**Background**
Many people curl their upper eyelashes each morning before putting on mascara. They need a small hand-worked eyelash curler that grips the lashes along the lid, bends them upward and lets go cleanly. It is used at a mirror, with one hand, and kept in a make-up bag. It sells as a cheap mass article, so cost matters at every step.

**Goals**
- Curl at least 23 mm of lash line in one squeeze, measured straight across, on a lid curve of about 20 mm radius.
- Open at least 5 mm for the lashes to enter.
- Give at least 30 N on the lashes for a 10 N squeeze.
- Leave the user's view of the lashes clear of the hand.
- Never trap lashes between hard parts: these stay at least 1 mm apart when shut.
- Last about 5,000 squeezes.

**Constraints**
- 500,000 a year.
- At most 110 mm long and 40 mm across the head.
- Across the finger grips, at most 65 mm shut and 90 mm fully open.
- At most 25 g.
- A hard 15 N squeeze must leave no permanent bend.
- Takes the common refill pad, 32 mm long, 4 mm high and 3.5 mm wide, changed by hand without glue.
- Meets tears, skin oil, make-up and alcohol wipes. Nickel release stays below 0.5 µg/cm² a week, tested to EN 1811.
- No sharp edge near the eye.
- The maker is a small-metalware firm with a toolroom, presses, cold heading, turning, wire and tube forming, welding, polishing and hand assembly. It buys in die casting, plating, heat treatment, plastic and rubber moulding, springs and standard fasteners.

The designer's answer:

## Getting 30 N from 10 N without hiding the eye

The curler must multiply finger force by three, open 5 mm and keep the hand out of the mirror. The clamping direction is up and down, across the lashes.

| Layout | At the brief's limits | Verdict |
|---|---|---|
| Plunger, squeezed directly | 10 N gives 10 N | Too weak |
| Pliers, a jaw on each handle | In 110 mm, fingers 66 mm and jaws 22 mm from the pivot give 30 N. A 5 mm mouth tilts the jaws 13°, and pivot and hand lie in front of the eye | Blocks the view |
| Scissor handles that push a sliding jaw up two posts | The short arm sets the force, and the handles hang below the eye | Chosen |

The lever's short arm pushes a link, and the link lifts a padded jaw against a fixed, bowed plate. Fingers in closed loops also pull it open, so it needs no return spring, which would take part of the squeeze.

## The short arm

Shut, a finger that pushes square to the frame's shank acts about 39 mm below the pivot. With a 9 mm arm, 10 N × 39 / 9 gives about 43 N at the pad before friction. A 14 mm arm would give 28 N, which is too little. At the same swing, a 7 mm arm would cut the 6.6 mm stroke to 5.1 mm and the mouth to about 4.2 mm. Nine millimetres meets both targets before friction.

The arm is cranked 30° from the handle. It swings from level when open to 48° off the frame's shank when shut, so its tip mostly rises. Without the crank it would end 18° off the shank, where the tip moves almost sideways.

## One wire for loop, shank, fork and posts

| Frame | Why it wins or loses |
|---|---|
| Stamped sheet | Raw edges in the finger loop; round posts become extra pieces with extra joints |
| Zinc casting | 2.5 mm strands would work close to its yield; it also needs plating, a nickel risk |
| Doubled stainless wire | Smooth loop, round guide posts and no joint between them |

Wire of 2.5 mm puts about 15 g into frame and lever, out of 20 g in all. Wire of 3 mm weighs 1.44 times as much and takes the total to about 27 g, over the limit.

At 15 N, the two round strands 40 mm from the finger or thumb see 15 × 40 / (2 × 1.53 mm³) = 196 MPa. The posts stand 13 mm outside the fork's roots. If the plate gave no help, that would add 32 N × 13 / 1.53 = 270 MPa sideways, or about 330 MPa combined in the round wire. The 1.2 mm cheek, pierced for the rivet, would then see 32 × 13 / 0.53 = 790 MPa, so the plate has to tie the posts. I therefore order cold-drawn 304 with a yield of at least 650 MPa.

## A pivot that turns freely but doesn't cock

The frame's strands are coined to 1.2 mm cheeks, 3.5 mm apart. Between them lie the lever's two 1 mm flats, with a 1.2 mm ring between the flats. The total is 3.2 mm, which leaves 0.1 mm at each cheek and 0.05 mm each side of the ring. Without the ring, side pressure on the loop would spring the flats together.

The rivet's 2 mm shank ends in a shoulder against the inside of the far cheek. Setting the 1.4 mm tail therefore clamps that cheek alone and leaves the lever free.

## A jaw that must rock

The arm's tip travels on an arc, and the link is welded to the jaw, so the jaw rocks about 2° on its way. Its 2.8 mm eyes have 0.3 mm of play on the 2.5 mm posts; close-fitting eyes would bind.

The link is a wishbone of 1.6 mm wire. Its short span is the hinge pin and its two legs push under the trough, 11 mm apart. A flat strap would need a separate pin. Opening ends where the legs meet the fork.

## Landing the edge on the pad

The posts lean 15°, so the pad's 20 mm arc, seen along them, has a radius of 20.7 mm at its middle. The plate is bowed to that, and its lower edge is cut at 15° to lie flat on the pad.

Shut, the edge sinks 0.7 mm into the silicone. It then stands 0.9 mm above the trough's walls and 1.25 mm inside them, so the metals stay 1.5 mm apart. The pad is the stop.

## Materials and processes at 500,000 a year

| Piece | Material | Process | What it asks of the shape |
|---|---|---|---|
| Frame | 304 wire, drawn | CNC bent; coined and pierced on a press | Straights and arcs; bends of two wire diameters or more |
| Lever | 304 wire, drawn | Bent, ends flattened, pierced, cropped round | Flats on straight ends, keeping the wire's area |
| Spacer | 304 strip | Pierced and blanked | A rim wider than the strip is thick |
| Rivet | 304 wire | Cold headed; tail spun over at assembly | Small head, plain steps |
| Link | 301 spring wire | Bent, ends cut square | Bends of two wire diameters |
| Jaw | 304 strip, 0.6 mm | Blanked, drawn, trimmed, pierced | Even thickness; eyes pierced after the draw |
| Plate | 304 strip, 0.8 mm | Blanked and formed | A shape that unrolls flat |
| Pad | Silicone, 60 Shore A | Injection moulded | Even section; parting line on the hidden beads |

All metal is tumbled and polished. With no plating there is no layer to wear off the posts, and the fits stay as made. Wire, strip and the moulded pads are bought in.

## Order of assembly

1. Pass the posts through the jaw's eyes. Then coin the cheeks and plate seats and pierce the cheeks. The seats spread to 3 mm, so the 2.8 mm eyes can't pass them later.
2. Pinch the lever's flats together and thread the link through their tip holes.
3. Lay the flats between the cheeks with the link through the fork. Slide the spacer in edgewise, line up the holes with a pilot pin, then insert and set the rivet.
4. Lower the jaw onto the link's legs and butt weld them.
5. Hold the plate level with the jaw in a fixture and weld its tabs to the seats.
6. Buff, wash and press in the pad, which so never meets welding heat.

## Check against the brief

| Target | Verdict |
|---|---|
| 23 mm of lash line | Met: the edge follows the pad to about 13 mm each side, 26 mm in all |
| 5 mm mouth | Met: 5.7 mm at the pad's ends, a little more in the middle |
| 30 N from 10 N | Met on paper: about 43 N, which leaves 13 N for friction; to be tested |
| Clear view | Met: the loops stay about 30 mm or more below the edge, even fully open |
| Hard parts 1 mm apart | Met between plate and jaw at the intended 0.7 mm sink: 1.5 mm, or 1.4 mm with the eyes' play taken up. A deeper sink isn't shown to keep 1 mm, so the sink at 15 N has to be measured |
| 110 mm long, 40 mm head | Met: 99 and 35.9 mm |
| 65 mm shut, 90 mm open | Met: 58 and 79 mm |
| 25 g | Met: about 20 g |
| No permanent bend at 15 N | To be tested: the wire sums leave margin, but the coined cheeks are thin sideways and rely on the plate to tie the posts. Their stress with the plate's help must be worked out first; if it nears 650 MPa, they need to be thicker |
| 5,000 squeezes | To be tested |
| Refill pad | Open: a 3.3 mm trough squeezes it 0.2 mm, but square ends touch the posts; grip and changing by hand to be tested |
| Tears, skin oil, make-up, alcohol wipes | To be tested: stainless steel and silicone suit them in general, but the welds and the pad's swelling in oil need a soak test |
| Nickel release | To be tested |
| No sharp edge | To be tested: the plate's 0.35 mm edge radius and the jaw's thin rim both depend on tumbling and buffing |
| Low cost | Not costed: pieces and hand assembly have to be priced before release |

Weak spots I accept:
- The high leverage makes for long finger travel, 42.5° of swing, and a hard pinch loads the pad heavily.
- The thumb opening is only 14.5 mm wide, which is tight for a large thumb.
- The moving loop still wags, by an estimated 2.5 mm each way under 3 N sideways.
- The supplied pad's beads are squeezed 0.5 mm, so it goes in stiffly.

Not accepted: a refill with square ends just touches the posts; the supplied pad has slanted ends. The posts must move slightly outward, for which the 40 mm head limit leaves room.

design.py (build123d, millimetres) builds the pieces and their assembly, and ends with product, the parts list, where each made piece names the folder of its shop programs.

FILE: design.py
"""Eyelash curler. The lever's short arm pushes a wire link, which lifts the padded jaw up two posts against a bowed plate."""
from math import atan2, cos, degrees, radians, sin, sqrt, tan

from build123d import *


# Handle wire and its loops; lengths along a shank are measured from the pivot
WIRE = 2.5
BEND_R = 5
HEEL_R = 5.5
LOOP_R = 11
THUMB_LOOP = (17, 19, 25)  # width, height of the shoulder, height of the neck
FINGER_LOOP = (18.5, 21, 29)
LOOP_Y = 1.3  # the strands lie side by side here
PIVOT_HOLE = 2.1

# Frame
FRAME_SHANK = 57
TAPER_Z, TAPER_R = -9, 20  # the strands draw together below the cheeks
GAP_W = 3.5  # between the cheeks
CHEEK_T, CHEEK_W = 1.2, 4.3  # each strand is coined flat at the pivot, and keeps its area
CHEEK_FOOT, CHEEK_TOP, CHEEK_RAMP = -6.2, 2.6, 0.6
CHEEK_CORNER, CHEEK_EDGE = 1, 0.5
FORK_Z = 3.4
KNEE_Z = 19
POST_Y = 15.5
POST_LEAN = 15
POST_L = 22.4
TIP_CHAMFER = 0.3
SEAT_AT = 15.2  # along the post, from its knee
SEAT_L = 6
SEAT_X = 0.6  # the seat's floor, from the post's axis
SEAT_W = 3  # coining spreads the post a little, wider than the jaw's eye

# Lever
LEVER_SHANK = 59
ENDS_Y = 1.9  # the ends lie a little apart, so that the press reaches each
JOGGLE = 6  # so far below the elbow the strands lie side by side again
CRANK = 30
CRANK_AT = 11
CRANK_R = 8
ARM = 9
FLAT_T, FLAT_W, FLAT_RUNOUT = 0.4 * WIRE, 1.96 * WIRE, 1.2 * WIRE  # as the wire former presses them, a little wide
FLAT_L = 17
LINK_HOLE = 2  # passes the link's bends while the flats are pinched together
SPACER_D, SPACER_T = 5, 1.2  # on the rivet, it holds the flats apart, so that the handle can't cock between the cheeks

# Link
LINK_WIRE = 1.6
LINK_R = 2 * LINK_WIRE  # the least bend in spring wire, which widens the span a little
SPAN_Y = 3.9
LEG_Y = 5.5
LEG_RISE = 4

# Jaw and pad
JAW_T = 0.6
JAW_R = 20
JAW_BOW = 7.8  # from the eyes forward to the middle of the trough
JAW_H = 3
EYE_W, EYE_H, EYE_BLEND = 3.7, 1.8, 3
WALL_FALL = (11.5, 14)  # the walls fall to the eyes' height between these distances from the middle
EYE_HOLE = 2.8
TROUGH_W = 3.3  # seat of the common 32 x 4 refill pad, which it squeezes
TROUGH_R = 0.5
PAD_L, PAD_H, PAD_W = 32, 4, 3.5  # silicone of 60 Shore A
BEAD, BEAD_R, BEAD_Z = 0.15, 0.6, 1.2  # a bead on each side grips the trough
PAD_EDGE = 0.5
PAD_SLANT = 18  # the ends lean clear of the posts
PAD_SINK = 0.7  # how deep the plate's edge presses in under a full squeeze

# Plate
PLATE_T = 0.8
PLATE_CROWN = 30  # slope of the top edge, seen from the side
TAB_R = 1.5 * PLATE_T  # where the bow turns out into a tab on each seat
LAP = 1.2  # how far the tabs reach past the posts' axes
PLATE_CORNER, PLATE_EDGE = 0.6, 0.35  # round against lashes and eyelid

# Rivet
HEAD_D, HEAD_H = 3, 1
RIVET_D = 2
TAIL_D, TAIL_HOLE = 1.4, 1.5
SET_D, SET_H = 2.4, 0.6

LEAN = 20
SPREAD = 41.5  # between the shanks
SQUEEZE = 23.5  # until the plate's edge has sunk into the pad
RELEASE = 19  # until the link's legs meet the fork


def way(angle):
    """The direction that leans so far from +z toward +x."""
    return Vector(sin(radians(angle)), 0, cos(radians(angle)))


KNEE = Vector(0, 0, KNEE_Z)
POST = way(POST_LEAN)
HEAD = Location(KNEE + POST * SEAT_AT, (0, POST_LEAN, 0))
ELBOW = way(-CRANK) * -CRANK_AT
FLAT_Y = ENDS_Y - WIRE / 2 + FLAT_T / 2
STRAND_Y = (GAP_W + CHEEK_T) / 2
SHOULDER = CHEEK_T + GAP_W
JAW_BACK = JAW_R - JAW_BOW
JAW_ARC = degrees(atan2(POST_Y, JAW_BACK))
LEG_X = sqrt(JAW_R**2 - LEG_Y**2) - JAW_BACK

# The plate's bow is the pad's middle line, seen along the leaning posts, so that the edge lands on that line from end to end.
EDGE_Z = JAW_T + PAD_H - PAD_SINK
BOW_R = JAW_R / POST.Z
BOW_X = JAW_BOW * POST.Z - EDGE_Z * POST.X
TAB_X = SEAT_X + PLATE_T / 2
TAB_Y = sqrt(BOW_R**2 - (BOW_R - BOW_X + TAB_X)**2)

# Shut, the jaw lies square to the shank and the plate's edge is sunk into the pad; this places the link's span.
EYE_SHUT = KNEE + POST * (SEAT_AT - EDGE_Z / POST.Z)
SPAN = way(SQUEEZE - SPREAD - CRANK) * ARM - EYE_SHUT
# Open, the eyes lie where the link reaches the posts, and the jaw has rocked a little in their play.
TIP = way(-SPREAD - CRANK) * ARM
EYE = KNEE + POST * ((TIP - KNEE).dot(POST) + sqrt(SPAN.length**2 - (TIP - KNEE).cross(POST).length**2))
ROCK = (EYE - TIP).get_angle(-SPAN)
EYE_LEAN = POST_LEAN - ROCK / 2


def loop(x, shank, out, width, shoulder, neck):
    """Corners and bend radii of a finger loop, which winds from the near strand over to the far one."""
    return [(Vector(x, -LOOP_Y, -shank), HEEL_R), (Vector(x + out * width, -LOOP_Y / 2, -shank), LOOP_R),
            (Vector(x + out * width, LOOP_Y / 2, shoulder - shank), LOOP_R), (Vector(x, LOOP_Y, neck - shank), BEND_R)]


def doubled(strand, middle=()):
    """A wire that runs down the near side, through the middle corners and up the far side; strand: (corner, y, bend radius)."""
    near = [(Vector(p.X, -y, p.Z), r) for p, y, r in strand]
    far = [(Vector(p.X, y, p.Z), r) for p, y, r in reversed(strand)]
    return [*near, *middle, *far]


FRAME_PATH = doubled([(KNEE + POST * POST_L, POST_Y, 0), (KNEE, POST_Y, BEND_R),
                      (Vector(0, 0, FORK_Z), STRAND_Y, BEND_R), (Vector(0, 0, TAPER_Z), STRAND_Y, TAPER_R)],
                     loop(0, FRAME_SHANK, -1, *THUMB_LOOP))
LEVER_PATH = doubled([(way(-CRANK) * (ARM + FLAT_W / 2), ENDS_Y, 0), (ELBOW, ENDS_Y, CRANK_R), (ELBOW - Vector(0, 0, JOGGLE), LOOP_Y, TAPER_R)],
                     loop(ELBOW.X, LEVER_SHANK, 1, *FINGER_LOOP))
LINK_PATH = doubled([(Vector(LEG_X, 0, 0), LEG_Y, 0), (Vector(LEG_X, 0, -LEG_RISE), LEG_Y, LINK_R), (SPAN, SPAN_Y, LINK_R)])


def bent_wire(path, diameter):
    """Round wire along straights, with an arc of its own radius at each corner."""
    with BuildPart() as wire:
        with BuildLine() as centre:
            here = path[0][0]
            for (before, _), (corner, radius), (after, _) in zip(path, path[1:], path[2:]):
                come, go = (corner - before).normalized(), (after - corner).normalized()
                reach = radius * tan(radians(come.get_angle(go)) / 2)
                Line(here, corner - come * reach)
                here = corner + go * reach
                TangentArc(corner - come * reach, here, tangent=come)
            Line(here, path[-1][0])
        with BuildSketch(Plane(path[0][0], z_dir=path[1][0] - path[0][0])):
            Circle(diameter / 2)
        sweep(path=centre.wire())
    return wire.part


def frame_wire():
    """The frame before it is coined."""
    with BuildPart() as wire:
        add(bent_wire(FRAME_PATH, WIRE))
        chamfer([tip.edge() for tip in wire.faces().filter_by(GeomType.PLANE)], TIP_CHAMFER)
    return wire.part


def make_frame():
    """Origin at the pivot, shank along -z."""
    inside, outside, foot, top = GAP_W / 2, GAP_W / 2 + CHEEK_T, CHEEK_FOOT - CHEEK_RAMP, CHEEK_TOP + CHEEK_RAMP
    with BuildPart() as cheek:
        with BuildSketch(Plane.XZ), Locations((0, foot)):
            RectangleRounded(CHEEK_W, top - foot, CHEEK_CORNER, align=(Align.CENTER, Align.MIN))
        extrude(amount=CHEEK_T / 2, both=True)
        fillet(cheek.edges().filter_by(Plane.XZ), CHEEK_EDGE)
    with BuildPart() as frame:
        add(frame_wire())
        with BuildSketch(Plane.YZ):  # where the dies press each strand from both sides
            Polygon((0, foot), (inside, CHEEK_FOOT), (inside, 2 * FORK_Z), (0, 2 * FORK_Z), align=None)
            Polygon((outside + WIRE, foot - CHEEK_RAMP), (outside + WIRE, top + CHEEK_RAMP), (outside, CHEEK_TOP), (outside, CHEEK_FOOT), align=None)
            mirror(about=Plane.YZ)
        extrude(amount=WIRE, both=True, mode=Mode.SUBTRACT)
        for side, hole in ((-1, PIVOT_HOLE), (1, TAIL_HOLE)):
            with Locations((0, side * STRAND_Y, 0)):
                add(cheek.part)
                Cylinder(hole / 2, WIRE, rotation=(90, 0, 0), mode=Mode.SUBTRACT)
        with BuildSketch(Plane(HEAD)), GridLocations(0, 2 * POST_Y, 1, 2):  # each post is coined to a seat for the plate
            Circle(WIRE)
        extrude(amount=SEAT_L, mode=Mode.SUBTRACT)
        with BuildSketch(Plane(HEAD)):
            with GridLocations(0, 2 * POST_Y, 1, 2):
                SlotOverall(SEAT_W, WIRE, rotation=90)
            split(bisect_by=Plane.YZ.offset(SEAT_X), keep=Keep.BOTTOM)
        extrude(amount=SEAT_L)
    return frame.part


def make_lever():
    """Origin at the pivot, shank along -z. Both ends are pressed flat toward each other and make the short arm."""
    arm = Plane((0, 0, 0), x_dir=way(90 - CRANK), z_dir=way(-CRANK))
    flat_end = ARM + FLAT_W / 2 - FLAT_L
    round_end = flat_end - FLAT_RUNOUT
    with BuildPart() as lever:
        add(bent_wire(doubled([(arm.z_dir * round_end, ENDS_Y, 0)], LEVER_PATH[1:-1]), WIRE))
        for side in (-1, 1):
            with BuildSketch(arm.offset(round_end)), Locations((0, side * ENDS_Y)):
                Circle(WIRE / 2)
            with BuildSketch(arm.offset(flat_end)), Locations((0, side * FLAT_Y)):
                Rectangle(FLAT_W, FLAT_T)
            loft()
            with BuildSketch(Plane((0, side * FLAT_Y, 0), x_dir=arm.z_dir, z_dir=(0, 1, 0))):
                with Locations((ARM, 0)):
                    Rectangle(ARM - flat_end, FLAT_W, align=(Align.MAX, Align.CENTER))
                    Circle(FLAT_W / 2)
                    Circle(LINK_HOLE / 2, mode=Mode.SUBTRACT)
                Circle(PIVOT_HOLE / 2, mode=Mode.SUBTRACT)
            extrude(amount=FLAT_T / 2, both=True)
    return lever.part


def make_spacer():
    """A ring between the lever's flats, about its own middle."""
    with BuildPart() as spacer:
        with BuildSketch():
            Circle(SPACER_D / 2)
            Circle(PIVOT_HOLE / 2, mode=Mode.SUBTRACT)
        extrude(amount=SPACER_T / 2, both=True)
    return spacer.part


def make_link():
    """A wishbone, about the jaw's origin: its span is the hinge pin in the lever's tip, and its legs butt against the jaw's floor."""
    return bent_wire(LINK_PATH, LINK_WIRE)


def trough(grow, height):
    """The jaw's hollow, with a round end for each eye, grown all round."""
    with BuildPart() as body:
        with BuildSketch(Plane.XY.offset(JAW_T - grow)) as floor:
            with BuildLine(mode=Mode.PRIVATE) as middle:
                CenterArc((-JAW_BACK, 0), JAW_R, -JAW_ARC, 2 * JAW_ARC)
            SlotArc(middle.wire(), TROUGH_W + 2 * grow)
            with Locations((0, -POST_Y), (0, POST_Y)):
                Circle(EYE_W / 2 + grow)
            fillet(floor.vertices(Select.LAST), EYE_BLEND - grow)
        extrude(amount=height - JAW_T + grow)
        fillet(body.edges().group_by(Axis.Z)[0], TROUGH_R + grow)
    return body.part


def make_jaw():
    """Underside on z = 0, eyes on the y axis."""
    with BuildPart() as jaw:
        add(trough(JAW_T, JAW_H))
        add(trough(0, JAW_H), mode=Mode.SUBTRACT)
        with BuildSketch(Plane.YZ):
            Polygon((WALL_FALL[0], JAW_H), (WALL_FALL[1], EYE_H), (JAW_R, EYE_H), (JAW_R, JAW_H), align=None)
            mirror(about=Plane.YZ)
        extrude(amount=JAW_R, both=True, mode=Mode.SUBTRACT)
        with Locations(*[Location((0, y, 0), (0, EYE_LEAN, 0)) for y in (-POST_Y, POST_Y)]):
            Cylinder(EYE_HOLE / 2, JAW_H, mode=Mode.SUBTRACT)
    return jaw.part


def make_pad():
    """Underside on z = 0, curved about the z axis."""
    half = PAD_L / JAW_R / 2
    with BuildPart() as pad:
        with BuildSketch(Plane.XZ.rotated((0, 0, -degrees(half)))) as section:
            with Locations((JAW_R, 0)):
                Rectangle(PAD_W, PAD_H, align=(Align.CENTER, Align.MIN))
            fillet(section.vertices().group_by(Axis.Y)[0], TROUGH_R)
            fillet(section.vertices().group_by(Axis.Y)[-1], PAD_EDGE)
            with Locations((JAW_R, BEAD_Z)):
                SlotOverall(PAD_W + 2 * BEAD, 2 * BEAD_R)
        revolve(axis=Axis.Z, revolution_arc=2 * degrees(half))
        for end in (-1, 1):
            foot = (JAW_R * cos(half), end * JAW_R * sin(half), BEAD_Z)
            split(bisect_by=Plane(foot, z_dir=(-sin(half), end * cos(half), tan(radians(PAD_SLANT)))), keep=Keep.BOTTOM)
    return pad.part


def bow(lap):
    """The middle line of the plate's section: an arc over the pad, with a flat tab at each end."""
    with BuildLine(mode=Mode.PRIVATE) as middle:
        Line((TAB_X, -POST_Y - lap), (TAB_X, -TAB_Y))
        ThreePointArc((TAB_X, -TAB_Y), (BOW_X, 0), (TAB_X, TAB_Y))
        Line((TAB_X, TAB_Y), (TAB_X, POST_Y + lap))
        fillet(middle.vertices().sort_by(Axis.Y)[1:-1], TAB_R)
    return middle.wire()


def make_plate():
    """z runs along the posts. The lower edge lies square to the shank, like the shut jaw."""
    with BuildPart() as plate:
        with BuildSketch():
            trace(bow(LAP), line_width=PLATE_T)
        extrude(amount=2 * SEAT_L, both=True)
        split(bisect_by=Plane((0, 0, 0), z_dir=way(-POST_LEAN)), keep=Keep.TOP)
        split(bisect_by=Plane((WIRE / 2, 0, SEAT_L), z_dir=way(-PLATE_CROWN)), keep=Keep.BOTTOM)
        fillet(plate.faces().filter_by(Axis.Y).edges().filter_by(Axis.Z, reverse=True), PLATE_CORNER)
        fillet(plate.edges().sort_by(SortBy.LENGTH)[-4:], PLATE_EDGE)  # runs on all round both faces
    return plate.part


def make_rivet():
    """The head bears on z = 0. The shoulder bears inside the far cheek, so that setting the tail leaves the lever free."""
    end = -SHOULDER - CHEEK_T
    with BuildPart() as rivet:
        with BuildSketch(Plane.XZ):
            with BuildLine():
                TangentArc((0, HEAD_H), (HEAD_D / 2, 0), tangent=(1, 0))
                Polyline((HEAD_D / 2, 0), (RIVET_D / 2, 0), (RIVET_D / 2, -SHOULDER), (TAIL_D / 2, -SHOULDER), (TAIL_D / 2, end), (SET_D / 2, end))
                TangentArc((0, end - SET_H), (SET_D / 2, end), tangent=(1, 0))
                Line((0, end - SET_H), (0, HEAD_H))
            make_face()
        revolve(axis=Axis.Z)
    return rivet.part


if __name__ == "__main__":
    frame = make_frame()
    height = -(Rot(0, LEAN, 0) * frame).bounding_box().min.Z
    at_pivot = Location((0, 0, height), (0, LEAN, 0))
    at_jaw = at_pivot * Location(EYE, (0, ROCK, 0))
    assembly = Compound(children=[
        at_pivot * frame,  # Frame-1
        at_pivot * Rot(0, -SPREAD, 0) * make_lever(),  # Lever-1
        at_pivot * Rot(90, 0, 0) * make_spacer(),  # Spacer-1
        at_pivot * Location((0, -GAP_W / 2 - CHEEK_T, 0), (90, 0, 0)) * make_rivet(),  # Rivet-1
        at_jaw * make_link(),  # Link-1
        at_jaw * make_jaw(),  # Jaw-1
        at_jaw * Pos(-JAW_BACK, 0, JAW_T) * make_pad(),  # Pad-1
        at_pivot * HEAD * make_plate(),  # Plate-1
    ])

    steel = {"material": "stainless steel 304", "finish": "polished stainless steel"}
    up_posts = way(LEAN + POST_LEAN)
    product = {
        "name": "Eyelash curler",
        "yearly": 500000,
        "pieces": {
            "Frame": {"folder": "frame", "set": True, **steel},  # coined once the jaw is on its posts, as the eyes can't pass the seats
            "Lever": {"folder": "lever", **steel},
            "Spacer": {"folder": "spacer", **steel},
            "Rivet": {"folder": "rivet", "set": True, **steel},
            "Link": {"folder": "link", **steel, "material": "stainless spring steel 301"},
            "Jaw": {"folder": "jaw", **steel},
            "Plate": {"folder": "plate", **steel},
            "Pad": {"folder": "pad", "material": "silicone", "finish": "white plastic"},  # bare white silicone
        },
        "bodies": {"frame": ["Frame-1", "Rivet-1", "Plate-1"], "lever": ["Lever-1", "Spacer-1"], "jaw": ["Link-1", "Jaw-1", "Pad-1"]},
        "joins": [
            ["Rivet-1", "Frame-1", "stake"],
            ["Plate-1", "Frame-1", "weld"],  # two resistance welds at each end; a fixture sets the edge level with the jaw
            ["Link-1", "Jaw-1", "weld"],  # a resistance butt weld on each leg's end; the floor bears the thrust
            ["Pad-1", "Jaw-1", "press"],
        ],
        "joints": [
            {"name": "squeeze", "type": "hinge", "on": "frame", "moves": "lever", "at": at_pivot.position, "axis": [0, 1, 0],
             "range": [-RELEASE, SQUEEZE], "holds_by": "hand"},
            {"name": "link", "type": "hinge", "on": "lever", "moves": "jaw", "at": (at_pivot * Pos(TIP)).position, "axis": [0, 1, 0],
             "range": [-SQUEEZE - ROCK, RELEASE]},
        ],
        "loops": [{"between": ["frame", "jaw"], "type": "slot", "at": at_jaw.position, "axis": [0, 1, 0], "along": up_posts}],
        "stops": [
            {"joint": "squeeze", "at": SQUEEZE, "between": ["Pad-1", "Plate-1"]},
            {"joint": "squeeze", "at": -RELEASE, "between": ["Link-1", "Frame-1"]},
        ],
        "order": [
            {"put": ["Jaw-1"]},
            {"put": ["Frame-1"], "from": -up_posts, "travel": 25},
            {"group": "linkage", "steps": [{"put": ["Lever-1"]}, {"put": ["Link-1"], "in_place": "threaded"}]},
            {"put": ["@linkage"], "path": [way(LEAN + 43) * 16, way(LEAN + 90) * 30], "aside": {"Jaw-1": up_posts * 6}},
            {"put": ["Spacer-1"], "from": way(LEAN - SPREAD - CRANK + 90), "travel": 10},  # edgewise between the flats; a pilot pin lines up the holes
            {"put": ["Rivet-1"], "from": [0, -1, 0], "travel": 25},
            {"put": ["Plate-1"], "from": way(LEAN + POST_LEAN + 90), "travel": 20},
            {"put": ["Pad-1"], "path": [up_posts * 2.8, way(LEAN + 90) * 20]},  # after the welds are buffed and the metal is washed
        ],
        "show": [
            {"move": {"squeeze": -RELEASE}, "seconds": 1},
            {"move": {"squeeze": SQUEEZE}, "seconds": 1.5},
            {"move": {"squeeze": SQUEEZE}, "seconds": 1},
            {"move": {"squeeze": 0}, "seconds": 0.8},
            {"move": {"squeeze": SQUEEZE}, "seconds": 0.8},
            {"move": {"squeeze": 0}, "seconds": 0.8},
        ],
        "stands": False,  # held in the hand
        "spec": {"size": [None, 2 * (POST_Y + JAW_T) + EYE_W, None], "grams": 20, "loads": [{"joint": "squeeze", "newtons": 15}]},
    }
